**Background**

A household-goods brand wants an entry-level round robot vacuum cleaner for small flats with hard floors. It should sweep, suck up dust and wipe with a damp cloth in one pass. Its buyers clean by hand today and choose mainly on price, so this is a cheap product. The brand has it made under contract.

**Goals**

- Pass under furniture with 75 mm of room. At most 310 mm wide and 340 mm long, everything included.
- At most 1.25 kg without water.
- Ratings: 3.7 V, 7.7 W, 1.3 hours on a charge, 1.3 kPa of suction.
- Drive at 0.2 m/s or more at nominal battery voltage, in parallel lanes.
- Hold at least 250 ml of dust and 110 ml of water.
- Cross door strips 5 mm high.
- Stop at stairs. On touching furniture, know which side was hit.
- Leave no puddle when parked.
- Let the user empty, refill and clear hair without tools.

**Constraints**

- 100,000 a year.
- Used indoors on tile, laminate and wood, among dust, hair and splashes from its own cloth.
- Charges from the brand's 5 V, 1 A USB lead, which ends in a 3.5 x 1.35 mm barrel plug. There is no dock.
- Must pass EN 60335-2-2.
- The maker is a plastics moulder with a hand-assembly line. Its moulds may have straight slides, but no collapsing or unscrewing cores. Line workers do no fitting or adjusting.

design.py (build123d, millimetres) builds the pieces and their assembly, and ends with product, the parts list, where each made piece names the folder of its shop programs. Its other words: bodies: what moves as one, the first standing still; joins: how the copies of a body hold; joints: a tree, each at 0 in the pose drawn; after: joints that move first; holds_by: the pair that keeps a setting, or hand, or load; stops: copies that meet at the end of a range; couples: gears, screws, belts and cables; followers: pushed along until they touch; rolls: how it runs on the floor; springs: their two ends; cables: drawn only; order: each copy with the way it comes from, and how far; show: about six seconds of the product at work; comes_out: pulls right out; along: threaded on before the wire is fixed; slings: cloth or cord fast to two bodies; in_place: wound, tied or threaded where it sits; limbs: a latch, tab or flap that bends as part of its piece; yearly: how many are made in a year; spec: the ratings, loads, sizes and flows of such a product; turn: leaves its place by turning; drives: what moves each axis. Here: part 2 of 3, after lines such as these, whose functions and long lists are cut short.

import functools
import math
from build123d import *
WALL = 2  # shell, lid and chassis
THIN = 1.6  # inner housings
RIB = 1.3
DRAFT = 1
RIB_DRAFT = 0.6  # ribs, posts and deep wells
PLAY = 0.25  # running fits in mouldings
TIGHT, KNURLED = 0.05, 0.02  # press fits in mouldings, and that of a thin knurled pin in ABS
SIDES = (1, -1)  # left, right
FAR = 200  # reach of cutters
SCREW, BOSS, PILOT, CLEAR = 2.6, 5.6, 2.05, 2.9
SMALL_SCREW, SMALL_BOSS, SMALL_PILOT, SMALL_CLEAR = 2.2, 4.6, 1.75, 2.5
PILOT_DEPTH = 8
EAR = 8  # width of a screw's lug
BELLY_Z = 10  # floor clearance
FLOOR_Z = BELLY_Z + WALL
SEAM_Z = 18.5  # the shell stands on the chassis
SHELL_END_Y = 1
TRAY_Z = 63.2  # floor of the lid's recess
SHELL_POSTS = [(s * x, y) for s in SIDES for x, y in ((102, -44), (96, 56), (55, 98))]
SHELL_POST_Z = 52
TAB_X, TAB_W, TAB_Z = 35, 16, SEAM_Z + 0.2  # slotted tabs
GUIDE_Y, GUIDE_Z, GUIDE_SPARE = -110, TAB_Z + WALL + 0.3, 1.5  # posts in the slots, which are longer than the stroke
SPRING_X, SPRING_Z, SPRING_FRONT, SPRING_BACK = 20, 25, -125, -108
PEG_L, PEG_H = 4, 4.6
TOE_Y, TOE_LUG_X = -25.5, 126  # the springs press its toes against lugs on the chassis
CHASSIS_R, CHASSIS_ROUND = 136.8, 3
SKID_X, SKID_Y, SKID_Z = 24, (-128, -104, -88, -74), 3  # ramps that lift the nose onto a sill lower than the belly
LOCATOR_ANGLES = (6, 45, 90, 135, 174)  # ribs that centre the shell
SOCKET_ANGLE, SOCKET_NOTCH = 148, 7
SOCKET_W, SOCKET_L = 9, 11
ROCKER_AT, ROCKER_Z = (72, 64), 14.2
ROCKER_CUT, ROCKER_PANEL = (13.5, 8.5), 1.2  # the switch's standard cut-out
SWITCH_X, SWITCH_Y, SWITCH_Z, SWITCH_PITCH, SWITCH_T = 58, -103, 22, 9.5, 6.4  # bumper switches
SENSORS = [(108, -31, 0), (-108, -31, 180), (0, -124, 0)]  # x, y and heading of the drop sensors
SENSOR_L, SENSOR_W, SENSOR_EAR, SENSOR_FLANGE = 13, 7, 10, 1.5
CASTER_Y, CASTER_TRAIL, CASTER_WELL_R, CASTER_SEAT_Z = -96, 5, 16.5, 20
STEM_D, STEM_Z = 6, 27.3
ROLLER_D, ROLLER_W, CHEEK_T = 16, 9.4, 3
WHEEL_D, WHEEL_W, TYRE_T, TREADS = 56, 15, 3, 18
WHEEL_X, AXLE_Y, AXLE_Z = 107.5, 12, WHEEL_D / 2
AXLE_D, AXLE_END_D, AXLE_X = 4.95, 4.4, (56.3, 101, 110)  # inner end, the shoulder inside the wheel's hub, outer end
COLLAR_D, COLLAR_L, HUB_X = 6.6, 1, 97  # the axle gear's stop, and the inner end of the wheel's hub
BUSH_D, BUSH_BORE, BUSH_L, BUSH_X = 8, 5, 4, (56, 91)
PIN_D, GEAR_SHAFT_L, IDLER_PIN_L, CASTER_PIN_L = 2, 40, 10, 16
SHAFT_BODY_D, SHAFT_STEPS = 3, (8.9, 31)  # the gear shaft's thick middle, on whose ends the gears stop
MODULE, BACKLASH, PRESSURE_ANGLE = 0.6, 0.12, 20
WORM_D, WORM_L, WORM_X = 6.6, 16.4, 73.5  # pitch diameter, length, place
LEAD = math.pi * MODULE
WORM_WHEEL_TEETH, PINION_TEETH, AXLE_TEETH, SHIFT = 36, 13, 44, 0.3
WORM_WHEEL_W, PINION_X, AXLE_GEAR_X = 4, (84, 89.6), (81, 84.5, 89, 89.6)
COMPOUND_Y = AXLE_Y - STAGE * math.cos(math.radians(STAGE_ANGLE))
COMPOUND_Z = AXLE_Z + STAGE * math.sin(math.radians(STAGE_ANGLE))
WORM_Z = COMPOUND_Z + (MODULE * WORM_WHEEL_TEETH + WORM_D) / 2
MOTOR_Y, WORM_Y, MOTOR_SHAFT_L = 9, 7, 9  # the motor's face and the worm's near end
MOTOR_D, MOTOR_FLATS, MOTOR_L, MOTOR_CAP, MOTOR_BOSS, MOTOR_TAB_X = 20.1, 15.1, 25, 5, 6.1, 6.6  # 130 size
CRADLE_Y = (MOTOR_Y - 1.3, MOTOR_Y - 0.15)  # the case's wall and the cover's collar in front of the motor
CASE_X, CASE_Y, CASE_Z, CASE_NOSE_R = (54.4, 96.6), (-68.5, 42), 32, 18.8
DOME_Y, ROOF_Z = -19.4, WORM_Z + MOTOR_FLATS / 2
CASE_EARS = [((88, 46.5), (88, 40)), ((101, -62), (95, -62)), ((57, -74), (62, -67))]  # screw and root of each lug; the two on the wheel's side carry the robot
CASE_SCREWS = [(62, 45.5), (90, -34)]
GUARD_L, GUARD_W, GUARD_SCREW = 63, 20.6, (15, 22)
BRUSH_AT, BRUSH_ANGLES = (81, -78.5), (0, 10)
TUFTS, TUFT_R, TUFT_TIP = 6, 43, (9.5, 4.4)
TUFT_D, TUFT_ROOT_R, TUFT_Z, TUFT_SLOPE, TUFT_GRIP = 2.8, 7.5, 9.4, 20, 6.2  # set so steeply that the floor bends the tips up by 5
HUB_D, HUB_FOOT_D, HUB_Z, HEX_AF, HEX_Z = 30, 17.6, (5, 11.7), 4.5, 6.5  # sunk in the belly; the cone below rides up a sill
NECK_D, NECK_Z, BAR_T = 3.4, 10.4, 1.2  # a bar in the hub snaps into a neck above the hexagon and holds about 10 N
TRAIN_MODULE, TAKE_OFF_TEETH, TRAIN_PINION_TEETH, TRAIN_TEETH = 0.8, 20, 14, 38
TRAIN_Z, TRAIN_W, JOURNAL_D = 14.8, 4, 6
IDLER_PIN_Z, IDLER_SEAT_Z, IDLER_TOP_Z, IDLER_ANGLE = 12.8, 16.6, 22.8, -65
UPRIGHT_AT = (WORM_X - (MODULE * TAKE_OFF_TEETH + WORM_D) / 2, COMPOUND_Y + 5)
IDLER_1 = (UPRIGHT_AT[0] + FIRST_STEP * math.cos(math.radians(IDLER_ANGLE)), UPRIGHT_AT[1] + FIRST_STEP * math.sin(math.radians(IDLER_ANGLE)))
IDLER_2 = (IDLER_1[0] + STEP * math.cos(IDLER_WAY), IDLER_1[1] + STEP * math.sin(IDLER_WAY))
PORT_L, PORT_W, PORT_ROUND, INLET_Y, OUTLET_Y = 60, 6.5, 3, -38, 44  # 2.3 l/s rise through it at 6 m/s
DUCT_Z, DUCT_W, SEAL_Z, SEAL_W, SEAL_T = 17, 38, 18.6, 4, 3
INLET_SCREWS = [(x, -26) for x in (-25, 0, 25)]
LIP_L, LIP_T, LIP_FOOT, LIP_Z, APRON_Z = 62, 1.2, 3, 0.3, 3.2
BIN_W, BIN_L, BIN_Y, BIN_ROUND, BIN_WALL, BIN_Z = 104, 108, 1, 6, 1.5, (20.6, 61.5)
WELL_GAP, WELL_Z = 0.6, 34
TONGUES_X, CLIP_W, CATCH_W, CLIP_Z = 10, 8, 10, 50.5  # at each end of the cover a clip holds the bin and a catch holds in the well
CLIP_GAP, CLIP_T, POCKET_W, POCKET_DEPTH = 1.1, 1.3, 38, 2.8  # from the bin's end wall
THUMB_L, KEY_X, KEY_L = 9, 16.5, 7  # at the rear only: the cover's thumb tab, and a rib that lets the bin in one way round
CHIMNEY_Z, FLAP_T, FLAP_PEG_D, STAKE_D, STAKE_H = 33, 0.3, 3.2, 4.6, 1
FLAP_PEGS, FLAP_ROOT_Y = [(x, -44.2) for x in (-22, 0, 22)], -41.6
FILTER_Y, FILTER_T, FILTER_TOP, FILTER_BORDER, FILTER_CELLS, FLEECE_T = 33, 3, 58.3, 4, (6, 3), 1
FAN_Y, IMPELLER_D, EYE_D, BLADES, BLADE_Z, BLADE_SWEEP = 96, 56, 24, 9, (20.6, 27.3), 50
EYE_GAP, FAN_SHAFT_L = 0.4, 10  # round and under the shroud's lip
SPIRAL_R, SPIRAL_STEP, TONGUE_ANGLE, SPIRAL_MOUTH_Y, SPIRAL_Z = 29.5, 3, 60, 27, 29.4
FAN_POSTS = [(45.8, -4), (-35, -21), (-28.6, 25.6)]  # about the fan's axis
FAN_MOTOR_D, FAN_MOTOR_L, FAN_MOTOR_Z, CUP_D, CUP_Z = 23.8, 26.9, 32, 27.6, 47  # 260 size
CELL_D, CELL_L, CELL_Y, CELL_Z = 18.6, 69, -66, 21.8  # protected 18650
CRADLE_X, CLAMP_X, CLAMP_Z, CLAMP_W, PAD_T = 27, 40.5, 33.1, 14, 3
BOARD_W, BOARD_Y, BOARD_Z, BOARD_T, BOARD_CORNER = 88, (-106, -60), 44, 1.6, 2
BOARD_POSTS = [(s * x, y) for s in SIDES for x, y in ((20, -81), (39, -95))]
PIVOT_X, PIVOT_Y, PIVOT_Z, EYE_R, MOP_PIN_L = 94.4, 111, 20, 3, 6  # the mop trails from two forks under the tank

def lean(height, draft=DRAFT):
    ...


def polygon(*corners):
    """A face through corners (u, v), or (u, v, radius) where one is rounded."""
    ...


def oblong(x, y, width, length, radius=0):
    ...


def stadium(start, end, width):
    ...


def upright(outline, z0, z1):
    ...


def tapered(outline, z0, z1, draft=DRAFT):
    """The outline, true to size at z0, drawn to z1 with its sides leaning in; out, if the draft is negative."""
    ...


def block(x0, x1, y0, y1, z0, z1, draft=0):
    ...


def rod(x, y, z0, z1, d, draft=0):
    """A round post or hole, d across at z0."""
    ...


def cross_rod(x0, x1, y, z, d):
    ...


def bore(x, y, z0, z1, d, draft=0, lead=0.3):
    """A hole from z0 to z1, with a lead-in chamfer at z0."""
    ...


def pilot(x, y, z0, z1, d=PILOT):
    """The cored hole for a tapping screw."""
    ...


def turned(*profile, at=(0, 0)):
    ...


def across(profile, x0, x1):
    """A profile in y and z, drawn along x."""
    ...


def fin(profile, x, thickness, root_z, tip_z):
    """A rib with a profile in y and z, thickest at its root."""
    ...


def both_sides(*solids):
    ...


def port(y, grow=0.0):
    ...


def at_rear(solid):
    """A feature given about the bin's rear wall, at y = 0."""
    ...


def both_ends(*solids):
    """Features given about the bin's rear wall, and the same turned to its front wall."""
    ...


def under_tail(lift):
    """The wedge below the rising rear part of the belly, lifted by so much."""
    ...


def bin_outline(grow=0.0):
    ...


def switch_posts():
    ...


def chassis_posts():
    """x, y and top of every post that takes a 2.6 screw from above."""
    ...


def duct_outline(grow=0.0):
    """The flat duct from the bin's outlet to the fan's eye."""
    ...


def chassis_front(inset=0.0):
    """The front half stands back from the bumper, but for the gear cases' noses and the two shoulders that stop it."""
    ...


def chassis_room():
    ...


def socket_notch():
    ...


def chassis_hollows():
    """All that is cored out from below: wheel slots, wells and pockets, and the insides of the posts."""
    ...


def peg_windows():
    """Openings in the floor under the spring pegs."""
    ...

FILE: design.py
def make_chassis():
    with BuildPart() as chassis:
        with BuildSketch(Plane.XZ):
            add(polygon((0, BELLY_Z), (CHASSIS_R - lean(SEAM_Z - BELLY_Z), BELLY_Z, CHASSIS_ROUND), (CHASSIS_R, SEAM_Z), (0, SEAM_Z)))
        revolve(axis=Axis.Z)
        add(block(-FAR, FAR, -FAR, SHELL_END_Y, SEAM_Z, BELLY_Z, -DRAFT) - tapered(chassis_front(), SEAM_Z, BELLY_Z), mode=Mode.SUBTRACT)
        add(chassis_room(), mode=Mode.SUBTRACT)
        # wheel collars, sensor pockets, caster well, and the main switch's recess
        x, y = ROCKER_AT
        add([*[tapered(oblong(s * WHEEL_X, AXLE_Y, GUARD_W, GUARD_L), SEAM_Z, FLOOR_Z, -DRAFT) for s in SIDES],
             *[tapered(oblong(x, y, SENSOR_L + 3.5, SENSOR_W + 3.5), SEAM_Z, FLOOR_Z, -DRAFT) for x, y, _ in SENSORS],
             turned((0, FLOOR_Z), (CASTER_WELL_R + 1.8, FLOOR_Z), (CASTER_WELL_R + THIN, CASTER_SEAT_Z + WALL, 2), (STEM_D / 2 + 1.8, CASTER_SEAT_Z + WALL),
                    (STEM_D / 2 + THIN, STEM_Z - 0.3), (0, STEM_Z - 0.3), at=(0, CASTER_Y)),
             block(x - 11.6, x + 11.6, y - 9.1, y + 9.1, ROCKER_Z + ROCKER_PANEL, FLOOR_Z, -DRAFT)])
        # screw posts
        add([*[rod(x, y, top, FLOOR_Z, BOSS, -RIB_DRAFT) for x, y, top in chassis_posts()], *[rod(x, y, SHELL_POST_Z, FLOOR_Z, BOSS + 3, -RIB_DRAFT) for x, y in SHELL_POSTS],
             *[rod(x, y, SWITCH_Z, FLOOR_Z, SMALL_BOSS, -RIB_DRAFT) for x, y in switch_posts()], *[rod(x, y, DUCT_Z, FLOOR_Z, SMALL_BOSS, -RIB_DRAFT) for x, y in INLET_SCREWS]])
        # duct walls, and ribs on which the bin stands
        add([tapered(duct_outline(THIN), DUCT_Z, FLOOR_Z, -DRAFT) - tapered(duct_outline(), DUCT_Z, FLOOR_Z),
             *[block(-BIN_W / 2 + 2, BIN_W / 2 - 2, y - RIB / 2, y + RIB / 2, FLOOR_Z, BIN_Z[0], RIB_DRAFT) for y in (-10, 8, 26)]])
        # battery cradle, bumper rails and spring seats
        cradle = block(CRADLE_X - 0.8, CRADLE_X + 0.8, CELL_Y - 11, CELL_Y + 11, FLOOR_Z, CELL_Z - 1, RIB_DRAFT) - cross_rod(0, FAR, CELL_Y, CELL_Z, CELL_D)
        peg = [(SPRING_BACK - u, SPRING_Z + v) for u, v in ((-0.1, PEG_H / 2), (PEG_L - 1.1, PEG_H / 2), (PEG_L - 0.1, 1), (PEG_L, -1), (PEG_L - 1, -PEG_H / 2), (0, -PEG_H / 2))]
        seat = polygon((SPRING_BACK, FLOOR_Z), (SPRING_BACK + 8, FLOOR_Z), (SPRING_BACK + 3, SPRING_Z + 5), (SPRING_BACK + 0.2, SPRING_Z + 5), *peg)
        add(both_sides(cradle, block(CELL_L / 2 + PLAY, CELL_L / 2 + PLAY + THIN, CELL_Y - 5, CELL_Y + 5, FLOOR_Z, CELL_Z - 3, RIB_DRAFT), fin(seat, SPRING_X, THIN, FLOOR_Z, SPRING_Z + 5),
                       *[block(TAB_X + s * 5.5 - 0.7, TAB_X + s * 5.5 + 0.7, GUIDE_Y - 8, GUIDE_Y + 8, FLOOR_Z, SEAM_Z + 0.1, RIB_DRAFT) for s in SIDES]))
        # webs that tie the guide posts to their rails, and lugs for the bumper's toes
        lug = polygon((TOE_Y - 7, FLOOR_Z), (TOE_Y - 0.4, FLOOR_Z), (TOE_Y - 0.55, SEAM_Z + 4), (TOE_Y - 1.2, SEAM_Z + 5), (TOE_Y - 3.5, SEAM_Z + 5), (TOE_Y - 6.5, SEAM_Z))
        add(both_sides(block(TAB_X - 5.5, TAB_X + 5.5, GUIDE_Y - 0.7, GUIDE_Y + 0.7, FLOOR_Z, SEAM_Z - 0.2, RIB_DRAFT), fin(lug, TOE_LUG_X, THIN, FLOOR_Z, SEAM_Z + 5)))
        # ribs that centre the shell, and the socket's seat
        inner, back = CHASSIS_R - WALL, CHASSIS_R - WALL - SOCKET_L - 0.4
        locator = fin(polygon((inner - 5, FLOOR_Z), (inner + 0.5, FLOOR_Z), (inner + 0.5, SEAM_Z), (inner, SEAM_Z), (inner - 0.1, SEAM_Z + 2), (inner - 0.8, SEAM_Z + 3), (inner - 3, SEAM_Z + 3)), 0, 1.4, FLOOR_Z, SEAM_Z + 3)
        socket_z = SEAM_Z - SOCKET_NOTCH / 2 + 0.1
        nest = (block(back - THIN, inner + 0.5, -SOCKET_W / 2 - THIN, SOCKET_W / 2 + THIN, SEAM_Z - 0.5, FLOOR_Z, -DRAFT)
                - [block(back, inner + 0.5, -(SOCKET_W + PLAY) / 2, (SOCKET_W + PLAY) / 2, SEAM_Z, socket_z), block(back + 1, inner - 1, 1 - SOCKET_W / 2, SOCKET_W / 2 - 1, socket_z, FLOOR_Z, DRAFT)])
        add([*[Rot(0, 0, angle - 90) * locator for angle in LOCATOR_ANGLES], Rot(0, 0, SOCKET_ANGLE) * nest])
        add(chassis_hollows(), mode=Mode.SUBTRACT)
        # raised tail, and a skid on each side of the caster
        add(under_tail(0), mode=Mode.SUBTRACT)
        skid = polygon((SKID_Y[0], BELLY_Z), (SKID_Y[1], SKID_Z, 10), (SKID_Y[2], SKID_Z, 10), (SKID_Y[3], BELLY_Z))
        add(both_sides(fin(skid, SKID_X, THIN, BELLY_Z, SKID_Z)))
        # floor slot, cut-outs and holes
        add([upright(oblong(0, INLET_Y, LIP_L + 0.4, PORT_W + 2 * LIP_T + 0.3), BELLY_Z, FLOOR_Z), upright(oblong(*ROCKER_AT, *ROCKER_CUT), ROCKER_Z, SEAM_Z), socket_notch(), *peg_windows(),
             bore(0, CASTER_Y, CASTER_SEAT_Z, STEM_Z, STEM_D + PLAY), *both_sides(rod(*BRUSH_AT, BELLY_Z, FLOOR_Z, HUB_D + 1.2)),
             *[rod(x, y, SHELL_POST_Z - WALL, SHELL_POST_Z, CLEAR) for x, y in SHELL_POSTS]], mode=Mode.SUBTRACT)
        add([*[pilot(x, y, top, max(top - PILOT_DEPTH - 1.5, BELLY_Z + 1.2)) for x, y, top in chassis_posts()],
             *[pilot(x, y, SWITCH_Z, FLOOR_Z + 2, SMALL_PILOT) for x, y in switch_posts()], *[pilot(x, y, DUCT_Z, BELLY_Z + 1.2, SMALL_PILOT) for x, y in INLET_SCREWS]], mode=Mode.SUBTRACT)
    return chassis.part


def make_battery_clamp():
    """A bar over the cell; its two pins carry the board's rear corners."""
    top = CLAMP_Z + WALL
    with BuildPart() as clamp:
        with BuildSketch(Plane.XY.offset(CLAMP_Z)):
            RectangleRounded(2 * CLAMP_X + EAR, CLAMP_W, 3)
            with GridLocations(2 * CLAMP_X, 0, 2, 1):
                Circle(CLEAR / 2, mode=Mode.SUBTRACT)
        extrude(amount=WALL)
        add([*[block(5 - CLAMP_X, CLAMP_X - 5, s * (CLAMP_W / 2 - 1.8), s * (CLAMP_W / 2 - 0.4), top, top + 4, DRAFT) for s in SIDES],
             *[rod(s * (CLAMP_X - 5.5), -1.5, top, BOARD_Z, 3.2, DRAFT) for s in SIDES]])
    return clamp.part


def make_battery_pad():
    with BuildPart() as pad:
        with BuildSketch():
            RectangleRounded(CELL_L - 15, CLAMP_W - 4, 1)
        extrude(amount=PAD_T)
    return pad.part


def make_main_board():
    with BuildPart() as board:
        with BuildSketch():
            with Locations((0, sum(BOARD_Y) / 2)):
                RectangleRounded(BOARD_W, BOARD_Y[1] - BOARD_Y[0], BOARD_CORNER)
            with Locations(*BOARD_POSTS):
                Circle(CLEAR / 2, mode=Mode.SUBTRACT)
        extrude(amount=BOARD_T)
    return board.part


# ======== Caster ========

def make_caster_fork():
    disc, axle = CASTER_SEAT_Z - 2.3, ROLLER_D / 2
    cheek = polygon((-6, disc), (CASTER_TRAIL - 2.5, axle - 3.5, 2.5), (CASTER_TRAIL + 3.5, axle - 3.5, 2.5), (CASTER_TRAIL + 7, disc))
    with BuildPart() as fork:
        with BuildSketch(Plane.XZ):
            add(polygon((0, disc), (CASTER_WELL_R - 0.8, disc), (CASTER_WELL_R - 0.9, CASTER_SEAT_Z - 0.6, 0.5), (STEM_D / 2 + 2, CASTER_SEAT_Z - 0.6), (STEM_D / 2 + 2, CASTER_SEAT_Z),
                        (STEM_D / 2, CASTER_SEAT_Z), (STEM_D / 2, STEM_Z - 0.3), (STEM_D / 2 - 0.3, STEM_Z), (0, STEM_Z)))
        revolve(axis=Axis.Z)
        add(both_sides(fin(cheek, ROLLER_W / 2 + 0.2 + CHEEK_T / 2, CHEEK_T, disc, axle - 3.5)))
        add([pilot(0, 0, STEM_Z, disc + 1.3), cross_rod(-ROLLER_D, ROLLER_D, CASTER_TRAIL, axle, PIN_D - TIGHT)], mode=Mode.SUBTRACT)
    return fork.part


def make_caster_roller():
    r, half, hole = ROLLER_D / 2, ROLLER_W / 2, (PIN_D + PLAY) / 2
    side = [(r - 0.7, half - 0.5), (r - 1.9, half - 0.5), (r - 2.1, THIN / 2), (hole + 1.7, THIN / 2), (hole + 1.5, half), (hole + 0.3, half), (hole, half - 0.3)]
    with BuildPart() as roller:
        with BuildSketch(Plane.XZ):
            with BuildLine():
                Polyline(*side, *[(u, -v) for u, v in side[::-1]])
                ThreePointArc((side[0][0], -side[0][1]), (r, 0), side[0])
            make_face()
        revolve(axis=Axis.Z)
    return roller.part


# ======== Gears, axles and wheels ========

def involute(module, teeth, shift=0.0):
    """A spur gear's outline with a tooth on +x; each flank is an arc through three points of its involute."""
    pitch, angle = module * teeth / 2, math.radians(PRESSURE_ANGLE)
    base, root, tip = pitch * math.cos(angle), pitch - module * (1.25 - shift), pitch + module * (1 + shift)
    unroll = lambda a: math.tan(a) - a
    half = lambda r: (module * (math.pi / 2 + 2 * shift * math.tan(angle)) - BACKLASH / 2) / (2 * pitch) + unroll(angle) - unroll(math.acos(min(base / r, 1)))
    start = max(base, root)
    radii, edges = (start, (start + tip) / 2, tip), []
    for k in range(teeth):
        at = lambda r, way, k=k: Vector(r * math.cos(2 * math.pi * k / teeth + way * half(r)), r * math.sin(2 * math.pi * k / teeth + way * half(r)))
        edges += [Edge.make_three_point_arc(*[at(r, -1) for r in radii]), Edge.make_line(at(tip, -1), at(tip, 1)),
                  Edge.make_three_point_arc(*[at(r, 1) for r in radii[::-1]]), Edge.make_line(at(root, 1), at(root, -1, k + 1))]
        if root < base:
            edges += [Edge.make_line(at(root, -1), at(base, -1)), Edge.make_line(at(base, 1), at(root, 1))]
    return Face(Wire(edges))


def worm_bore():
    """It steps down where the motor's shaft ends."""
    seat = MOTOR_SHAFT_L - MOTOR_Y + WORM_Y
    return bore(0, 0, 0, seat, PIN_D - TIGHT) + rod(0, 0, seat, WORM_L, PIN_D - 0.6, RIB_DRAFT)


def make_worm():
    """Single start, right hand; its groove begins on +x at z = 0."""
    tip, root, flank = WORM_D / 2 + MODULE, WORM_D / 2 - 1.25 * MODULE, math.tan(math.radians(PRESSURE_ANGLE))
    width = lambda r: LEAD / 4 + BACKLASH / 2 + (r - WORM_D / 2) * flank
    with BuildPart(mode=Mode.PRIVATE) as groove:
        with BuildSketch(Plane.XZ):
            add(polygon((root, -width(root)), (tip + 0.1, -width(tip + 0.1)), (tip + 0.1, width(tip + 0.1)), (root, width(root))))
        with BuildLine():
            Helix(LEAD, LEAD, WORM_D / 2)
        sweep(is_frenet=True)
    with BuildPart() as worm:
        add(Rot(0, 0, 45) * rod(0, 0, 0, WORM_L, 2 * tip))
        for turn in range(-1, math.ceil(WORM_L / LEAD) + 1):
            add(Pos(0, 0, turn * LEAD) * groove.part, mode=Mode.SUBTRACT, clean=False)
        add(worm_bore(), mode=Mode.SUBTRACT, clean=False)
    return worm.part


def make_compound_gear():
    """Straight-toothed worm wheel and pinion in one, with z = 0 in the middle of the wheel."""
    half, (pinion, end) = WORM_WHEEL_W / 2, [x - WORM_X for x in PINION_X]
    hub, rim = MODULE * (PINION_TEETH / 2 + 1 + SHIFT) + 0.1, MODULE * WORM_WHEEL_TEETH / 2 - 2.5
    with BuildPart() as gear:
        with BuildSketch(Plane.XY.offset(-half)):
            add(involute(MODULE, WORM_WHEEL_TEETH))
        extrude(amount=WORM_WHEEL_W)
        add(rod(0, 0, pinion, half, 2 * hub, -DRAFT))
        with BuildSketch(Plane.XY.offset(pinion)):
            add(involute(MODULE, PINION_TEETH, SHIFT))
        extrude(amount=end - pinion)
        add(turned((0, -half), (rim, -half), (rim, half - THIN), (hub - THIN, half - THIN), (hub - THIN - 0.3, pinion - THIN), (0, pinion - THIN)), mode=Mode.SUBTRACT)
        seat = (sum(CASE_X) - GEAR_SHAFT_L) / 2 + SHAFT_STEPS[1] - WORM_X
        add([bore(0, 0, pinion - THIN, seat, SHAFT_BODY_D - TIGHT), bore(0, 0, seat, end, PIN_D - TIGHT, lead=0.2)], mode=Mode.SUBTRACT)
    return gear.part


def make_axle_gear():
    start, face, back, end = [x - AXLE_GEAR_X[1] for x in AXLE_GEAR_X]
    with BuildPart() as gear:
        with BuildSketch():
            add(involute(MODULE, AXLE_TEETH, -SHIFT))
        extrude(amount=back)
        add(rod(0, 0, face, back - THIN, MODULE * AXLE_TEETH - 5.5), mode=Mode.SUBTRACT)
        add(rod(0, 0, back - THIN, start, AXLE_D + 3.8, DRAFT))
        add(rod(0, 0, back, end, AXLE_D + 3.8))
        add(bore(0, 0, start, end, AXLE_D - TIGHT), mode=Mode.SUBTRACT)
    return gear.part


def make_take_off_wheel():
    """The upright worm wheel that takes the brush's drive off the worm, with z = 0 in the middle of its teeth."""
    with BuildPart() as gear:
        with BuildSketch(Plane.XY.offset(-1.6)):
            add(involute(MODULE, TAKE_OFF_TEETH))
        extrude(amount=3.2)
        add(rod(0, 0, 1.6, 4, PIN_D + 3))
        add(bore(0, 0, -1.6, 4, PIN_D - TIGHT, lead=0.2), mode=Mode.SUBTRACT)
    return gear.part


def make_train_pinion():
    with BuildPart() as gear:
        with BuildSketch():
            add(involute(TRAIN_MODULE, TRAIN_PINION_TEETH, SHIFT / 2))
        extrude(amount=TRAIN_W - 0.4)
        add(rod(0, 0, TRAIN_W - 0.4, TRAIN_W + 2.5, PIN_D + 3))
        add(bore(0, 0, TRAIN_W + 2.5, 0, PIN_D - TIGHT, lead=0.2), mode=Mode.SUBTRACT)
    return gear.part


def train_wheel(shift):
    """A dished wheel of the brush train at its height in the case."""
    with BuildPart() as wheel:
        with BuildSketch(Plane.XY.offset(TRAIN_Z)):
            add(involute(TRAIN_MODULE, TRAIN_TEETH, shift))
        extrude(amount=TRAIN_W)
        add(rod(0, 0, TRAIN_Z, TRAIN_Z + TRAIN_W - THIN, TRAIN_MODULE * TRAIN_TEETH - 6), mode=Mode.SUBTRACT)
    return wheel.part


def make_idler():
    with BuildPart() as idler:
        add(train_wheel(-SHIFT / 2))
        add(rod(0, 0, IDLER_SEAT_Z + 0.1, IDLER_TOP_Z, PIN_D + 3.4, DRAFT))
        add(bore(0, 0, IDLER_SEAT_Z + 0.1, IDLER_TOP_Z, PIN_D + 0.2), mode=Mode.SUBTRACT)
    return idler.part


def brush_neck():
    """The groove above the hexagon; its ramp lets the hub be pulled off."""
    r = NECK_D / 2
    return turned((r, NECK_Z), (r + 1.5, NECK_Z - 1.5), (r + 1.5, HUB_Z[1]), (r, HUB_Z[1]))


def make_brush_gear():
    top, r = TRAIN_Z + TRAIN_W, JOURNAL_D / 2
    with BuildPart() as gear:
        add(train_wheel(SHIFT / 2))
        add(turned((0, HUB_Z[1]), (r - 0.35, HUB_Z[1]), (r - 0.06, HUB_Z[1] + 0.3), (r, TRAIN_Z), (r + 0.9, TRAIN_Z), (r + 1, top), (r, top), (r - 0.04, top + 3.7), (r - 0.35, top + 4), (0, top + 4)))
        with BuildSketch(Plane.XY.offset(HEX_Z)):
            RegularPolygon(HEX_AF / 2, 6, major_radius=False)
        extrude(amount=HUB_Z[1] - HEX_Z)
        chamfer(gear.faces().sort_by(Axis.Z)[0].edges(), 0.4)
        add([rod(0, 0, top + 4, HUB_Z[1] + 1.5, 2.8, DRAFT), brush_neck()], mode=Mode.SUBTRACT)
    return gear.part

def make_axle():
    """Knurled under the gear and under the wheel; z = 0 at its inner end."""
    with BuildPart() as axle:
        with BuildSketch(Plane.XZ):
            add(polygon(*axle_profile()))
        revolve(axis=Axis.Z)
    return axle.part


def axle_profile():
    r, small = AXLE_D / 2, AXLE_END_D / 2
    collar, shoulder, end = [x - AXLE_X[0] for x in (AXLE_GEAR_X[0], *AXLE_X[1:])]
    return [(0, 0), (r - 0.3, 0), (r, 0.3), (r, collar - COLLAR_L - 0.5), (COLLAR_D / 2, collar - COLLAR_L), (COLLAR_D / 2, collar), (r, collar),
            (r, shoulder - 0.3), (small, shoulder), (small, end - 0.4), (small - 0.3, end), (0, end)]


def pin_profile(length):
    r = PIN_D / 2
    return [(0, 0), (r - 0.2, 0), (r, 0.2), (r, length - 0.2), (r - 0.2, length), (0, length)]


def gear_shaft_profile():
    ends, (low, high) = pin_profile(GEAR_SHAFT_L), SHAFT_STEPS
    return [*ends[:3], (PIN_D / 2, low), (SHAFT_BODY_D / 2, low), (SHAFT_BODY_D / 2, high), (PIN_D / 2, high), *ends[3:]]


def make_gear_shaft():
    """Knurled under its gears."""
    with BuildPart() as shaft:
        with BuildSketch(Plane.XZ):
            add(polygon(*gear_shaft_profile()))
        revolve(axis=Axis.Z)
    return shaft.part


def make_caster_pin():
    """Knurled at its last end, which holds in the fork's cheek."""
    with BuildPart() as pin:
        with BuildSketch(Plane.XZ):
            add(polygon(*pin_profile(CASTER_PIN_L)))
        revolve(axis=Axis.Z)
    return pin.part


def make_mop_pin():
    """Knurled in the middle, which holds in the mop's arm."""
    with BuildPart() as pin:
        with BuildSketch(Plane.XZ):
            add(polygon(*pin_profile(MOP_PIN_L)))
        revolve(axis=Axis.Z)
    return pin.part


def wheel_rim():
    """The rim's crowned outside, which keys the tyre."""
    r, half = WHEEL_D / 2 - TYRE_T, WHEEL_W / 2
    return turned((0, -half), (r - 0.3, -half), (r, 0), (r - 0.3, half), (0, half))


def make_wheel_hub():
    r, half = WHEEL_D / 2 - TYRE_T - 1.9, WHEEL_W / 2
    inner, seat, end = [x - WHEEL_X for x in (HUB_X, *AXLE_X[1:])]
    with BuildPart() as hub:
        add(wheel_rim())
        add([rod(0, 0, s * THIN / 2, s * half, 2 * r, -DRAFT) for s in SIDES], mode=Mode.SUBTRACT)
        add([rod(0, 0, 0, inner, AXLE_D + 4, RIB_DRAFT), rod(0, 0, 0, half - 2, AXLE_D + 4, RIB_DRAFT)])
        spokes = [block(3.5, r + 0.6, -0.6, 0.6, s * THIN / 2, s * (half - 3), DRAFT) for s in SIDES]
        add([Rot(0, 0, angle) * spoke for spoke in spokes for angle in range(0, 360, 60)])
        add([bore(0, 0, inner, seat - 0.3, AXLE_D + 0.1, RIB_DRAFT), bore(0, 0, seat - 0.3, end - 0.5, AXLE_END_D - TIGHT), rod(0, 0, end - 0.5, half, AXLE_END_D + 0.2, -DRAFT)], mode=Mode.SUBTRACT)
    return hub.part


def make_tyre():
    r, half = WHEEL_D / 2, WHEEL_W / 2
    with BuildPart() as tyre:
        with BuildSketch(Plane.XZ):
            add(polygon((0, -half), (r - 0.15, -half, 1), (r, 0), (r - 0.15, half, 1), (0, half)))
        revolve(axis=Axis.Z)
        add(wheel_rim(), mode=Mode.SUBTRACT)
        add([Rot(0, 0, (k + (s > 0) / 2) * 360 / TREADS) * block(r - 1.2, r + 1, -1.5, 1.5, s, s * (half + 1), -DRAFT) for s in SIDES for k in range(TREADS)], mode=Mode.SUBTRACT)
    return tyre.part


def guard_body(inset):
    r = GUARD_L / 2 - inset
    arch = polygon((-r - 0.2, SEAM_Z), (r + 0.2, SEAM_Z), (r, AXLE_Z), (-r, AXLE_Z))
    return (across(arch, -GUARD_W, GUARD_W) + (cross_rod(-GUARD_W, GUARD_W, 0, AXLE_Z, 2 * r) & block(-FAR, FAR, -FAR, FAR, AXLE_Z, 80))) & block(inset - GUARD_W / 2, GUARD_W / 2 - inset, -FAR, FAR, SEAM_Z, 80, RIB_DRAFT)


def make_wheel_guard():
    """Closes the wheel's slot against dust; both sides take the same one."""
    x, y = GUARD_SCREW
    with BuildPart() as guard:
        add(guard_body(0))
        add([upright(stadium((x, s * y), (GUARD_W / 2 - 3, s * y), EAR), SEAM_Z, SEAM_Z + THIN) for s in SIDES])
        add(guard_body(THIN - 0.2), mode=Mode.SUBTRACT)
        add([across(polygon((-5.5, SEAM_Z), (5.5, SEAM_Z), (5.2, AXLE_Z + 5.3, 4.8), (-5.2, AXLE_Z + 5.3, 4.8)), -GUARD_W, 0),
             *[rod(x, s * y, SEAM_Z, SEAM_Z + THIN, CLEAR) for s in SIDES]], mode=Mode.SUBTRACT)
    return guard.part


# ======== Gear case, built in its place on the left: acetal, packed with grease, so that the shafts run in it ========

@functools.cache
def case_outline(grow=0.0):
    with BuildSketch() as outline:
        add(oblong(sum(CASE_X) / 2, sum(CASE_Y) / 2, CASE_X[1] - CASE_X[0] + 2 * grow, CASE_Y[1] - CASE_Y[0] + 2 * grow, 4 + grow))
        with Locations(BRUSH_AT):
            Circle(CASE_NOSE_R + grow)
    return outline.face()


def case_room():
    return tapered(case_outline(-THIN), CASE_Z, FLOOR_Z + THIN)


def saddle(x0, x1, y, z, d, top):
    """A slot, open at the top, for a shaft along x."""
    return across(polygon((y - d / 2 - 0.1, top), (y - d / 2, z - d / 2, d / 2 - 0.02), (y + d / 2, z - d / 2, d / 2 - 0.02), (y + d / 2 + 0.1, top)), x0, x1)


def case_slots():
    """Seats for the bushes and the compound gear's pin, and the axle's way out."""
    pin = PIN_D + 0.2
    return [*[saddle(x - 0.05, x + BUSH_L + 0.05, AXLE_Y, AXLE_Z, BUSH_D, CASE_Z) for x in BUSH_X], saddle(BUSH_X[0], CASE_X[1] + 0.5, AXLE_Y, AXLE_Z, AXLE_D + 1, CASE_Z),
            saddle(CASE_X[0] + 0.9, CASE_X[1] - 0.9, COMPOUND_Y, COMPOUND_Z, pin, CASE_Z)]


def case_cores():
    x, y = CASE_SCREWS[1]
    return [rod(x, y, CASE_Z - PILOT_DEPTH - 1.5, FLOOR_Z, BOSS - 2.6, -RIB_DRAFT)]


def case_ears(z0, z1):
    return [upright(stadium(screw, root, EAR), z0, z1) for screw, root in CASE_EARS]


def make_left_gear_case():
    floor, (x0, x1) = FLOOR_Z + THIN, CASE_X
    with BuildPart() as case:
        add(tapered(case_outline(), CASE_Z, FLOOR_Z))
        x, y = CASE_SCREWS[0]
        add([*case_ears(CASE_Z - THIN, CASE_Z), rod(x, y, CASE_Z, CASE_Z - PILOT_DEPTH, BOSS, RIB_DRAFT), block(x - 1.3, x + 1.3, CASE_Y[1] - 1, y, CASE_Z, CASE_Z - PILOT_DEPTH, RIB_DRAFT)])
        add(case_room(), mode=Mode.SUBTRACT)
        # pillows for the bushes and the compound gear's pin
        for start, wall, lip in ((BUSH_X[0], x0 + 1, BUSH_X[0] + BUSH_L + 1.2), (BUSH_X[1], x1 - 1, BUSH_X[1] - 1.2)):
            add(block(wall, lip, AXLE_Y - BUSH_D / 2 - 1.3, AXLE_Y + BUSH_D / 2 + 1.3, CASE_Z, floor, -RIB_DRAFT))
            add([block(start, start + BUSH_L, AXLE_Y + s * 0.7, AXLE_Y + s * BUSH_D / 2, CASE_Z, floor, RIB_DRAFT + 0.2) for s in SIDES], mode=Mode.SUBTRACT)
        add([block(wall, end, COMPOUND_Y - 2, COMPOUND_Y + 2, CASE_Z, floor, -RIB_DRAFT) for wall, end in ((x0 + 1, x0 + 3.1), (x1 - 1, x1 - 4))])
        # motor cradle: a wall for each of its bosses and a rib under its flat
        cradle = [block(WORM_X - 5.2, WORM_X + 5.2, y0, y1, WORM_Z + 1, floor, -RIB_DRAFT) for y0, y1 in (CRADLE_Y, (MOTOR_Y + MOTOR_L + 0.15, MOTOR_Y + MOTOR_L + 1.3))]
        boss_way = Pos(WORM_X, 0) * Rot(0, 0, 90) * saddle(0, FAR, 0, WORM_Z, MOTOR_BOSS + 0.1, WORM_Z + 1)
        add([*[wall - boss_way for wall in cradle], block(WORM_X - 0.6, WORM_X + 0.6, AXLE_Y + 4, MOTOR_Y + MOTOR_L + 0.5, WORM_Z - MOTOR_FLATS / 2, floor, -RIB_DRAFT)])
        # bosses for the idlers' pins, the upright shaft, the brush gear and the cover's screw
        add([*[rod(*at, IDLER_SEAT_Z, floor, PIN_D + 3, -DRAFT) for at in (IDLER_1, IDLER_2)], rod(*UPRIGHT_AT, TRAIN_Z - 0.1, floor, PIN_D + 3.4),
             rod(*BRUSH_AT, TRAIN_Z - 0.1, floor, JOURNAL_D + 3.6), rod(*CASE_SCREWS[1], CASE_Z, floor, BOSS, -RIB_DRAFT)])
        add([*case_slots(), *case_cores()], mode=Mode.SUBTRACT)
        add([*[bore(*at, IDLER_SEAT_Z, IDLER_PIN_Z, PIN_D - TIGHT) for at in (IDLER_1, IDLER_2)], bore(*UPRIGHT_AT, TRAIN_Z - 0.1, FLOOR_Z, PIN_D + 0.2),
             bore(*BRUSH_AT, TRAIN_Z - 0.1, FLOOR_Z, JOURNAL_D + PLAY), *[pilot(*at, CASE_Z, CASE_Z - PILOT_DEPTH) for at in CASE_SCREWS],
             *[rod(*screw, CASE_Z - THIN, CASE_Z, CLEAR) for screw, _ in CASE_EARS]], mode=Mode.SUBTRACT)
    return case.part


def make_right_gear_case():
    with BuildPart() as case:
        add(mirror(make_left_gear_case(), Plane.YZ, mode=Mode.PRIVATE))
    return case.part


def dome(inset):
    outline = oblong(sum(CASE_X) / 2, (DOME_Y + CASE_Y[1]) / 2, CASE_X[1] - CASE_X[0] - 2 * inset, CASE_Y[1] - DOME_Y - 2 * inset, 4 - inset)
    return tapered(outline, CASE_Z, ROOF_Z + THIN - inset)


def make_left_gear_cover():
    top, (x0, x1), rear = CASE_Z + THIN, CASE_X, CASE_SCREWS[0]
    with BuildPart() as cover:
        add(dome(0))
        with BuildSketch(Plane.XY.offset(CASE_Z)):
            add(case_outline())
            add(oblong(0, DOME_Y + 5 + FAR / 2, 2 * FAR, FAR), mode=Mode.SUBTRACT)
        extrude(amount=THIN)
        add([*case_ears(CASE_Z, top), upright(stadium(rear, (rear[0], CASE_Y[1] - 2), EAR), CASE_Z, top)])
        add(dome(THIN), mode=Mode.SUBTRACT)
        with BuildSketch(Plane.XY.offset(CASE_Z)):  # lip that locates it in the case
            add(case_outline(-THIN - 0.2))
            add(case_outline(-THIN - 1.4), mode=Mode.SUBTRACT)
            add(oblong(0, DOME_Y - 3 + FAR / 2, 2 * FAR, FAR), mode=Mode.SUBTRACT)
        extrude(amount=-1.5)
        # ribs that close the seats of bushes and pin, and keep the idlers down
        ribs = [(x0 + 1, BUSH_X[0] + BUSH_L, AXLE_Y), (x1 - 1, BUSH_X[1], AXLE_Y), (x0 + 1, x0 + 3.1, COMPOUND_Y), (x1 - 1, x1 - 4, COMPOUND_Y)]
        add([*[block(a, b, y - 0.8, y + 0.8, CASE_Z, ROOF_Z, -RIB_DRAFT) for a, b, y in ribs],
             *[block(x - 4, x + 4, y - 0.7, y + 0.7, CASE_Z, IDLER_TOP_Z + PLAY, RIB_DRAFT) for x, y in (IDLER_1, IDLER_2)]])
        # a half-round cap across the outer bush, which carries the robot
        cap = block(BUSH_X[1] + 0.1, BUSH_X[1] + 1.9, AXLE_Y - BUSH_D / 2 + 0.15, AXLE_Y + BUSH_D / 2 - 0.15, CASE_Z - THIN, ROOF_Z, -RIB_DRAFT)
        add(cap - cross_rod(x0, x1, AXLE_Y, AXLE_Z, BUSH_D))
        # a collar over the motor's front boss, which takes the worm's thrust when the robot drives forward
        collar = block(WORM_X - MOTOR_D / 2, WORM_X + MOTOR_D / 2, *CRADLE_Y, WORM_Z + 1.5, ROOF_Z, -RIB_DRAFT)
        add(collar - Pos(WORM_X, 0) * Rot(0, 0, 90) * cross_rod(0, FAR, 0, WORM_Z, MOTOR_BOSS + 2 * PLAY))
        # upper bearings of the upright shaft and the brush gear, and a channel for the leads
        ring = TRAIN_Z + TRAIN_W + PLAY
        add([rod(*UPRIGHT_AT, WORM_Z + 4 + PLAY, ROOF_Z, PIN_D + 3, -DRAFT), rod(*BRUSH_AT, ring, CASE_Z, JOURNAL_D + 3, -RIB_DRAFT),
             *[block(WORM_X + s * 9, WORM_X + s * (9 + RIB), -8, 26, ROOF_Z + THIN, ROOF_Z + THIN + 4.5, DRAFT) for s in SIDES]])
        add([bore(*UPRIGHT_AT, WORM_Z + 4 + PLAY, ROOF_Z + 0.2, PIN_D + 0.2), bore(*BRUSH_AT, ring, ring + 4, JOURNAL_D + PLAY), rod(*BRUSH_AT, ring + 4, CASE_Z, JOURNAL_D + PLAY, DRAFT),
             *[rod(*at, CASE_Z, top, CLEAR) for at in (*CASE_SCREWS, *[screw for screw, _ in CASE_EARS])],
             *[block(WORM_X + s * MOTOR_TAB_X - 0.8, WORM_X + s * MOTOR_TAB_X + 0.8, CASE_Y[1] - 3, CASE_Y[1] + 0.5, WORM_Z + 1, CASE_Z, -DRAFT) for s in SIDES]], mode=Mode.SUBTRACT)
    return cover.part


def make_right_gear_cover():
    with BuildPart() as cover:
        add(mirror(make_left_gear_cover(), Plane.YZ, mode=Mode.PRIVATE))
    return cover.part


# ======== Side brush ========

def tuft_turns():
    return [Rot(0, 0, k * 360 / TUFTS) for k in range(TUFTS)]


def tuft_places():
    """Each tuft's root, with z along its hole."""
    return [turn * Pos(TUFT_ROOT_R, 0, TUFT_Z) * Rot(0, 90 + TUFT_SLOPE, 0) for turn in tuft_turns()]


def hub_window(top):
    return (rod(0, 0, HUB_Z[1], HUB_Z[0], 2 * TUFT_ROOT_R + 0.3, -DRAFT) & block(-FAR, FAR, NECK_D / 2 - 0.55, NECK_D + BAR_T, HUB_Z[1], HUB_Z[0], -DRAFT)
            & block(-FAR, FAR, 0, FAR, HUB_Z[0], top))


def brush_hub_blank():
    (bottom, top), r = HUB_Z, HUB_D / 2
    with BuildPart() as hub:
        with BuildSketch(Plane.XZ):
            add(polygon((0, bottom), (HUB_FOOT_D / 2, bottom, 2), (r - 0.05, BELLY_Z), (r, top), (TUFT_ROOT_R + 0.1, top), (TUFT_ROOT_R, bottom + 1.5), (4.4, bottom + 1.5), (4.2, top), (0, top)))
        revolve(axis=Axis.Z)
        # pockets between the tufts
        pockets = turned((TUFT_ROOT_R + 1.5, top), (TUFT_ROOT_R + 1.6, bottom + 2.2), (r - 1.55, top - 1.1), (r - 1.5, top))
        add(pockets - [turn * block(0, r, -TUFT_D / 2 - 1, TUFT_D / 2 + 1, top, bottom, -DRAFT) for turn in tuft_turns()], mode=Mode.SUBTRACT)
        with BuildSketch(mode=Mode.PRIVATE) as socket:
            RegularPolygon((HEX_AF + 0.15) / 2, 6, major_radius=False)
        add(tapered(socket.face(), HEX_Z, top, -RIB_DRAFT), mode=Mode.SUBTRACT)
        # a window on one side of the socket, and the springy bar that spans it
        add(hub_window(top), mode=Mode.SUBTRACT)
        face, back = NECK_D / 2 + 0.05, NECK_D / 2 + 0.05 + BAR_T
        bar = polygon((face, NECK_Z), (back, NECK_Z), (back, top - 0.1), (face + 0.4, top - 0.1), (face, top - 0.6))
        add(across(bar, -TUFT_ROOT_R - 0.3, TUFT_ROOT_R + 0.3))
    return hub.part


def make_brush_hub():
    with BuildPart() as hub:
        add(brush_hub_blank())
        add([place * rod(0, 0, -1, TUFT_GRIP + 1, TUFT_D) for place in tuft_places()], mode=Mode.SUBTRACT)
    return hub.part


# ======== Inlet, bin and fan ========

def make_floor_inlet():
    """The collar over the floor slot; it clamps the nozzle's flange."""
    front, back, foot = INLET_Y - PORT_W / 2 - SEAL_W - 1, INLET_SCREWS[0][1] + 3.5, FLOOR_Z + LIP_T - 0.2
    with BuildPart() as inlet:
        with BuildSketch(Plane.XY.offset(DUCT_Z)):
            add(oblong(0, (front + back) / 2, PORT_L + 2 * SEAL_W + 2, back - front, 4))
            with Locations(*INLET_SCREWS):
                Circle(SMALL_CLEAR / 2, mode=Mode.SUBTRACT)
        extrude(amount=SEAL_Z - DUCT_Z)
        add(tapered(port(INLET_Y, LIP_FOOT), DUCT_Z, foot))
        add(tapered(port(INLET_Y), SEAL_Z, foot, -DRAFT), mode=Mode.SUBTRACT)
    return inlet.part


def make_inlet_lip():
    """A soft nozzle that brings the slot down to the floor: the air comes in under the apron and at the two ends."""
    with BuildPart() as lip:
        with BuildSketch(Plane.XY.offset(FLOOR_Z)):
            add(oblong(0, 0, PORT_L + 2 * LIP_FOOT, PORT_W + 2 * LIP_FOOT, 3))
            add(port(0), mode=Mode.SUBTRACT)
        extrude(amount=LIP_T)
        add([block(-LIP_L / 2, LIP_L / 2, s * PORT_W / 2, s * (PORT_W / 2 + LIP_T), FLOOR_Z, edge, DRAFT) for s, edge in zip(SIDES, (LIP_Z, APRON_Z))])
    return lip.part


def make_port_seal():
    """Soft polyurethane foam, 4 kPa when squeezed by a third."""
    with BuildPart() as seal:
        with BuildSketch():
            add(port(0, SEAL_W))
            add(port(0), mode=Mode.SUBTRACT)
        extrude(amount=SEAL_T)
    return seal.part


def bin_room():
    return tapered(bin_outline(-BIN_WALL), BIN_Z[1], BIN_Z[0] + BIN_WALL)


def chimney_bore():
    return tapered(port(INLET_Y), BIN_Z[0], CHIMNEY_Z)


def bin_blank():
    """As moulded, with plain pegs for the flap."""
    (bottom, top), floor, side = BIN_Z, BIN_Z[0] + BIN_WALL, BIN_W / 2 - 1
    peg = FLAP_T + STAKE_H * (STAKE_D / FLAP_PEG_D) ** 2
    with BuildPart() as box:
        add(tapered(bin_outline(), top, bottom))
        add(bin_room(), mode=Mode.SUBTRACT)
        # chimney over the floor slot, with three posts along its front whose pegs hold the flap
        add(tapered(port(INLET_Y, BIN_WALL), floor, CHIMNEY_Z))
        add([*[rod(x, y, floor, CHIMNEY_Z, FLAP_PEG_D + 1.2, DRAFT) for x, y in FLAP_PEGS], *[rod(x, y, CHIMNEY_Z, CHIMNEY_Z + peg, FLAP_PEG_D) for x, y in FLAP_PEGS]])
        # ledges for the cover's clips
        add(both_ends(block(TONGUES_X - CLIP_W / 2, TONGUES_X + CLIP_W / 2, -1, CLIP_GAP - 0.2, top, CLIP_Z, RIB_DRAFT)))
        # the key, which also backs the finger that opens the cover
        add(at_rear(fin(polygon((-1, top), (KEY_L, top), (KEY_L - 0.3, WELL_Z + 8), (-1, WELL_Z)), KEY_X, THIN, top, WELL_Z)))
        # grooves for the filter frame
        for s in SIDES:
            near, far = FILTER_Y + s * (FILTER_T / 2 + 0.5), FILTER_Y + s * (FILTER_T / 2 + 1.5)
            add([*both_sides(block(side - 3.5, side, near, far, FILTER_TOP, floor, -RIB_DRAFT)), block(-side + 2, side - 2, near - s * 0.3, far, floor, floor + 2.5)])
        add([chimney_bore(), upright(port(OUTLET_Y), bottom, floor)], mode=Mode.SUBTRACT)
    return box.part


def make_bin():
    """The pegs are heat-staked over the flap."""
    flap = CHIMNEY_Z + FLAP_T
    with BuildPart() as box:
        add(bin_blank())
        add([rod(x, y, flap, flap + 5, STAKE_D) for x, y in FLAP_PEGS], mode=Mode.SUBTRACT)
        add([rod(x, y, flap, flap + STAKE_H, STAKE_D) for x, y in FLAP_PEGS])
    return box.part


def clip_window():
    """Over the barb of the cover's clip, about the bin's end wall."""
    return across(polygon((0, CLIP_Z - 0.9), (CLIP_GAP - 0.1, CLIP_Z + 0.1), (CLIP_GAP + 0.05, TRAY_Z), (-0.15, TRAY_Z)), TONGUES_X - CLIP_W / 2 - 0.2, TONGUES_X + CLIP_W / 2 + 0.2)


def cover_tongues():
    """An ear with a clip that carries the bin and lets go at 10 N, and a catch that holds the seals squeezed."""
    seam, top, outer, end = BIN_Z[1], BIN_Z[1] + BIN_WALL, CLIP_GAP + CLIP_T, CLIP_Z - 3.5
    ear = block(1 - POCKET_W / 2, POCKET_W / 2 - 1, -1, outer, seam, top)
    clip = polygon((CLIP_GAP - 0.1, seam), (outer, seam), (outer - 0.15, end), (CLIP_GAP + 0.3, end), (0.05, CLIP_Z - 1.3), (0.05, CLIP_Z - 0.85), (CLIP_GAP - 0.1, CLIP_Z + 0.1))
    ramp = CLIP_Z + 0.12  # 50 degrees, against the edge of the well's notch
    catch = polygon((CLIP_GAP, seam), (outer, seam), (outer + 0.12, ramp), (outer + 1, ramp - 0.74), (outer + 1, CLIP_Z - 1.1), (outer - 0.3, end), (CLIP_GAP + 0.15, end))
    return ear.fuse(fin(clip, TONGUES_X, CLIP_W, seam, end), fin(catch, -TONGUES_X, CATCH_W, seam, end)) - clip_window()


def finger_wells(grow=0.0):
    return [tapered(oblong(0, BIN_Y - 6 + s * 13, 36 + 2 * grow, 16 + 2 * grow, 6 + grow), BIN_Z[1] + BIN_WALL, BIN_Z[1] - 8 - grow, 3) for s in SIDES]


def make_bin_cover():
    seam, side = BIN_Z[1], BIN_W / 2 - BIN_WALL - 0.5
    with BuildPart() as cover:
        with BuildSketch(Plane.XY.offset(seam)):
            add(bin_outline())
        extrude(amount=BIN_WALL)
        with BuildSketch(Plane.XY.offset(seam)):  # lip that enters the bin, and the bar that closes on the filter frame
            add(bin_outline(-BIN_WALL - 0.15))
            add(bin_outline(-BIN_WALL - 0.15 - RIB), mode=Mode.SUBTRACT)
            add(oblong(0, FILTER_Y - FLEECE_T / 2 - 0.2, 2 * side, BIN_WALL))
        extrude(amount=FILTER_TOP + 0.2 - seam)
        thumb_tab = upright(oblong((KEY_X - 1) / 2, THUMB_L / 2, KEY_X - 3, THUMB_L, 2), seam, seam + BIN_WALL)
        add([*finger_wells(BIN_WALL), *both_ends(cover_tongues()), at_rear(thumb_tab)])
        add([*finger_wells(), *both_ends(clip_window())], mode=Mode.SUBTRACT)
    return cover.part


def filter_outline(grow=0.0):
    """Lying flat, with y up the bin's wall."""
    height = FILTER_TOP - BIN_Z[0] - BIN_WALL
    half = BIN_W / 2 - BIN_WALL - lean(BIN_Z[1] - FILTER_TOP) - 0.2 + grow
    return polygon((-half + lean(height), -grow, 1), (half - lean(height), -grow, 1), (half, height + grow, 1), (-half, height + grow, 1))


def make_filter_frame():
    columns, rows = FILTER_CELLS
    size = filter_outline(-FILTER_BORDER - 1).bounding_box().size
    with BuildPart() as frame:
        with BuildSketch():
            add(filter_outline())
            with Locations((0, FILTER_BORDER + 1 + size.Y / 2)), GridLocations(size.X / columns, size.Y / rows, columns, rows):
                RectangleRounded(size.X / columns - 1.6, size.Y / rows - 1.6, 1, mode=Mode.SUBTRACT)
        extrude(amount=FILTER_T - FLEECE_T)
    return frame.part


def make_filter_fleece():
    """Larger than its frame, so that its edge seals against bin and cover."""
    with BuildPart() as fleece:
        with BuildSketch():
            add(filter_outline(0.4))
        extrude(amount=FLEECE_T)
    return fleece.part


def make_inlet_flap():
    """Lies on the chimney and keeps the dirt in; the air lifts it."""
    front, back = FLAP_PEGS[0][1] - FLAP_PEG_D / 2 - 3.2, INLET_Y + PORT_W / 2 + BIN_WALL
    with BuildPart() as flap:
        with BuildSketch():
            add(oblong(0, (front + back) / 2, PORT_L + 2 * BIN_WALL, back - front, 2))
            with Locations(*FLAP_PEGS):
                Circle(FLAP_PEG_D / 2, mode=Mode.SUBTRACT)
        extrude(amount=FLAP_T)
    return flap.part


def spiral(grow):
    """The fan's spiral wall in four arcs, from its tongue to its mouth."""
    half = SPIRAL_STEP / 2
    with BuildLine() as line:
        for k, (centre, start) in enumerate((((-half, half), TONGUE_ANGLE), ((-half, -half), 90), ((half, -half), 180), ((half, half), 270))):
            last = CenterArc(centre, SPIRAL_R + k * SPIRAL_STEP + grow, start, 90 * (k + 1) - start)
        Line(last @ 1, ((last @ 1).X, SPIRAL_MOUTH_Y))
    return line.wire()


def spiral_face(*grows):
    """What lies inside one spiral, or between two."""
    wires = [spiral(grow) for grow in grows]
    ends = [sorted((wire @ 0, wire @ 1), key=lambda p: p.X) for wire in wires]
    with BuildSketch() as outline:
        with BuildLine():
            add(wires)
            for start, end in zip(*ends) if len(wires) > 1 else ends:
                Line(start, end)
        make_face()
    return outline.face()


def fan_plate(hole):
    with BuildSketch() as outline:
        add(spiral_face(THIN + 0.6))
        add([stadium((x, y), (0.8 * x, 0.8 * y), EAR + 2) for x, y in FAN_POSTS])
        with Locations(*FAN_POSTS):
            Circle(hole / 2, mode=Mode.SUBTRACT)
    return outline.face()


def make_fan_housing():
    """Roofs the duct, carries the bin's outlet seal and the spiral wall; built about the fan's axis."""
    with BuildPart() as housing:
        with BuildSketch(Plane.XY.offset(DUCT_Z)):
            add(fan_plate(BOSS + 0.5))
            with Locations((0, -FAN_Y)):
                add(duct_outline(SEAL_W + 0.5))
            with Locations(*FAN_POSTS):
                Circle(BOSS / 2 + PLAY, mode=Mode.SUBTRACT)
            add(port(OUTLET_Y - FAN_Y), mode=Mode.SUBTRACT)
        extrude(amount=SEAL_Z - DUCT_Z)
        add(rod(0, 0, SEAL_Z, BLADE_Z[0] - 1.2 - EYE_GAP, EYE_D + 6))  # with the shroud's lip, this land throttles the leak round the eye
        add(rod(0, 0, DUCT_Z, BLADE_Z[0], EYE_D + 0.1 + 2 * EYE_GAP, -DRAFT), mode=Mode.SUBTRACT)
        add(tapered(spiral_face(0, THIN), SEAL_Z, SPIRAL_Z, RIB_DRAFT))
    return housing.part


def make_fan_cover():
    top = SPIRAL_Z + THIN
    with BuildPart() as cover:
        with BuildSketch(Plane.XY.offset(SPIRAL_Z)):
            add(fan_plate(CLEAR))
            Circle(MOTOR_BOSS / 2 + 0.5, mode=Mode.SUBTRACT)
        extrude(amount=THIN)
        add(rod(0, 0, top, CUP_Z, CUP_D + 2 * THIN + 0.3, RIB_DRAFT))
        gusset = fin(polygon((CUP_D / 2 + 0.5, top), (SPIRAL_R - 2, top), (SPIRAL_R - 2.1, top + 1), (CUP_D / 2 + 0.5, top + 10)), 0, RIB, top, top + 10)
        add([Rot(0, 0, angle) * gusset for angle in range(15, 360, 60)])
        add(rod(0, 0, top, CUP_Z, CUP_D, -RIB_DRAFT), mode=Mode.SUBTRACT)
    return cover.part


def make_motor_sleeve():
    """Rubber cup, squeezed between the fan's motor and its seat."""
    foot, inner, outer = SPIRAL_Z + THIN, FAN_MOTOR_D / 2 - 0.1, CUP_D / 2 + 0.15
    with BuildPart() as sleeve:
        with BuildSketch(Plane.XZ):
            add(polygon((MOTOR_BOSS / 2 + 0.3, foot), (outer - 0.6, foot), (outer, foot + 0.8), (outer + 0.2, CUP_Z), (inner + 0.5, CUP_Z), (inner, CUP_Z - 1), (inner - 0.15, FAN_MOTOR_Z), (MOTOR_BOSS / 2 + 0.3, FAN_MOTOR_Z)))
        revolve(axis=Axis.Z)
    return sleeve.part


def make_impeller():
    (low, high), tip, heel = BLADE_Z, IMPELLER_D / 2 - 1, EYE_D / 2
    polar = lambda r, angle: (r * math.cos(math.radians(angle)), r * math.sin(math.radians(angle)))
    with BuildPart() as impeller:
        with BuildSketch(Plane.XZ):
            add(polygon((0, low + 0.3), (2.4, low + 0.3), (3, high), (IMPELLER_D / 2, high), (IMPELLER_D / 2, high + RIB), (0, high + RIB)))
        revolve(axis=Axis.Z)
        with BuildSketch(mode=Mode.PRIVATE) as blade:  # curved backward
            with BuildLine(mode=Mode.PRIVATE) as camber:
                ThreePointArc(polar(heel, 0), polar((heel + tip) / 2, -0.6 * BLADE_SWEEP), polar(tip, -BLADE_SWEEP))
            SlotArc(camber.edge(), RIB)
        vane = tapered(blade.face(), high, low)
        add([Rot(0, 0, k * 360 / BLADES) * vane for k in range(BLADES)])
        add(bore(0, 0, high + RIB, FAN_MOTOR_Z - FAN_SHAFT_L, PIN_D - TIGHT), mode=Mode.SUBTRACT)  # the shaft's end stops on its floor
    return impeller.part


def make_impeller_shroud():
    """Welded on the blades, inside its locating rim; its lip runs in the housing's eye."""
    top, eye, rim = BLADE_Z[0], EYE_D / 2, IMPELLER_D / 2 - 0.3
    with BuildPart() as shroud:
        with BuildSketch(Plane.XZ):
            add(polygon((eye - 1.2, DUCT_Z + 0.6), (eye, DUCT_Z + 0.6), (eye + 0.1, top - 1.2), (rim + 1, top - 1.2), (rim + 1, top + 0.7), (rim, top + 0.7), (rim, top), (eye - 1.1, top, 0.8)))
        revolve(axis=Axis.Z)
    return shroud.part


# ======== Bought parts ========

def tapping_screw(d, length):
    with BuildPart() as screw:
        with BuildSketch(Plane.XZ):
            add(polygon((0, -length), (0.1 * d, -length), (d / 2, 0.8 * d - length), (d / 2, 0), (0.95 * d, 0), (0.95 * d, 0.48 * d), (0.64 * d, 0.83 * d), (0, 0.83 * d)))
        revolve(axis=Axis.Z)
        with BuildSketch(Plane.XY.offset(0.83 * d)):  # cross recess
            Rectangle(d, 0.2 * d)
            Rectangle(0.2 * d, d)
        extrude(amount=-0.4 * d, mode=Mode.SUBTRACT)
    return screw.part


def dowel(length):
    with BuildPart() as pin:
        Cylinder(PIN_D / 2, length, align=(Align.CENTER, Align.CENTER, Align.MIN))
        chamfer(pin.edges().filter_by(GeomType.CIRCLE), 0.2)
    return pin.part


def ring(outside, inside, length):
    with BuildPart() as part:
        with BuildSketch():
            Circle(outside / 2)
            Circle(inside / 2, mode=Mode.SUBTRACT)
        extrude(amount=length)
    return part.part


def make_bush():
    with BuildPart() as bush:
        add(ring(BUSH_D, BUSH_BORE, BUSH_L))
        chamfer(bush.edges().filter_by(GeomType.CIRCLE), 0.2)
    return bush.part


def motor_can(d, flats, length):
    """The front face lies on z = 0 and the shaft points to +z."""
    with BuildPart() as motor:
        for inset, start, depth in ((0, 0, length - MOTOR_CAP), (1, MOTOR_CAP - length, MOTOR_CAP)):  # drawn can, plastic end cap
            with BuildSketch(Plane.XY.offset(start)):
                Circle((d - inset) / 2)
                Rectangle(d + 1, flats - inset, mode=Mode.INTERSECT)
            extrude(amount=-depth)
        fillet(motor.faces().sort_by(Axis.Z)[-1].edges(), 0.9)
        add([rod(0, 0, 0, 1.6, MOTOR_BOSS), rod(0, 0, -length, -length - 1.5, MOTOR_BOSS)])  # bearings
        add(rod(0, 0, 2, -2.6, PIN_D + 0.04), mode=Mode.SUBTRACT)
    return motor.part


def make_wheel_motor():
    with BuildPart() as motor:
        add(motor_can(MOTOR_D, MOTOR_FLATS, MOTOR_L))
        add(both_sides(block(MOTOR_TAB_X - 0.2, MOTOR_TAB_X + 0.2, -1, 1, -MOTOR_L, -MOTOR_L - 3)))  # terminals
    return motor.part


def make_fan_motor():
    with BuildPart() as motor:
        add(motor_can(FAN_MOTOR_D, FAN_MOTOR_D + 2, FAN_MOTOR_L))
        add([block(-9, -FAN_MOTOR_D / 2 - 3, s * 3 - 1, s * 3 + 1, 2.3 - FAN_MOTOR_L, 2.7 - FAN_MOTOR_L) for s in SIDES])  # terminals
    return motor.part


def motor_shaft(length):
    with BuildPart() as shaft:
        add(rod(0, 0, -2.5, length, PIN_D))
        chamfer(shaft.edges().group_by(Axis.Z)[-1], 0.2)
    return shaft.part


def make_battery():
    with BuildPart() as cell:
        add(cross_rod(-CELL_L / 2, CELL_L / 2, 0, 0, CELL_D))
        fillet(cell.edges().filter_by(GeomType.CIRCLE), 1)
    return cell.part

def make_drop_sensor():
    """The flange's underside lies on z = 0;"""
    with BuildPart() as sensor:
        with BuildSketch():
            add(oblong(2.5, 0, SENSOR_L + 8, SENSOR_W + 2, 1))
            with Locations((SENSOR_EAR, 0)):
                Circle(CLEAR / 2, mode=Mode.SUBTRACT)
        extrude(amount=SENSOR_FLANGE)
        add([upright(oblong(0, 0, SENSOR_L, SENSOR_W, 1), 0, -6.5), *both_sides(turned((0, -6.5), (1.5, -6.5), (1.5, -8, 1.3), (0, -8), at=(2.5, 0)))])
        add(block(-4, 2, -2, 2, SENSOR_FLANGE, SENSOR_FLANGE + 3))  # lead's outlet
    return sensor.part


def make_charging_socket():
    """For a 3.5 x 1.35 barrel plug, which comes from +x; the shoulder lies on x = 0."""
    half = SOCKET_NOTCH / 2 - 0.1
    with BuildPart() as socket:
        add([block(-SOCKET_L, 0, -SOCKET_W / 2, SOCKET_W / 2, -half, half), block(0, 2.2, 0.05 - half, half - 0.05, -half, half)])
        add(cross_rod(2.2, -7, 0, 0, 3.8), mode=Mode.SUBTRACT)
        add([cross_rod(-7, 0.5, 0, 0, 1.3), *[block(-9, -7, s * 2.5 - 0.2, s * 2.5 + 0.2, half, half + 3) for s in SIDES]])  # centre pin, solder tags
    return socket.part


def make_bumper_switch():
    """Subminiature case, 20 x 10, on its side; the origin lies between its holes, the lever at +y."""
    with BuildPart() as case:
        add(block(-9.9, 9.9, -2.9, 7.3, 0, 6.4))
        chamfer(case.edges().filter_by(Axis.Z), 0.4)
        add([*both_sides(rod(SWITCH_PITCH / 2, 0, 0, 6.4, 2.35)), block(-3.95, -1.05, 4.5, 7.3, 2.15, 4.25), rod(-8.6, 7.6, 1.3, 5.1, 1.3)], mode=Mode.SUBTRACT)
        add([block(x - 0.25, x + 0.25, -9.3, -2.9, 1.6, 4.8) - cross_rod(x - 1, x + 1, -7.1, 3.2, 1.6) for x in (-8, 0.8, 8)])  # terminals
    return case.part


def make_bumper_switch_lever():
    with BuildPart() as lever:
        with Locations(Location((-8.6, 7.6, 3.2), (0, 0, 12.5))):
            Cylinder(0.6, 3.6)
            with Locations((8, 0, 0)):
                Box(16, 0.3, 3.6)
        with Locations(Location((-2.5, 7.6, 3.2), (90, 0, 0))):  # plunger
            Cylinder(1, 2.6)
    return lever.part


def make_main_switch():
    """Snap-in rocker, 15 x 10.5; its rim seats on z = 0."""
    length, width = ROCKER_CUT
    with BuildPart() as housing:
        add(upright(oblong(0, 0, 15, 10.5, 1), 0, 1.5))
        chamfer(housing.faces().sort_by(Axis.Z)[-1].edges(), 0.5)
        add(upright(oblong(0, 0, length - 0.3, width - 0.3), 0, -10.5))
        with BuildSketch(Plane.XZ):  # snap wedges
            Polygon((length / 2 - 0.2, -0.8), (length / 2 - 0.2, -6.8), (length / 2 + 0.55, -2.4), align=None)
            mirror(about=Plane.YZ)
        extrude(amount=1.9, both=True)
        add([upright(oblong(0, 0, length - 2.3, width - 1.7), -4, 2), Rot(0, 0, 90) * cross_rod(-3.85, 3.85, 0, 0.75, 1.3)], mode=Mode.SUBTRACT)
        add([block(x - 0.4, x + 0.4, -1.4, 1.4, -10.5, -16.5) for x in (0, 5)])  # tabs
    return housing.part
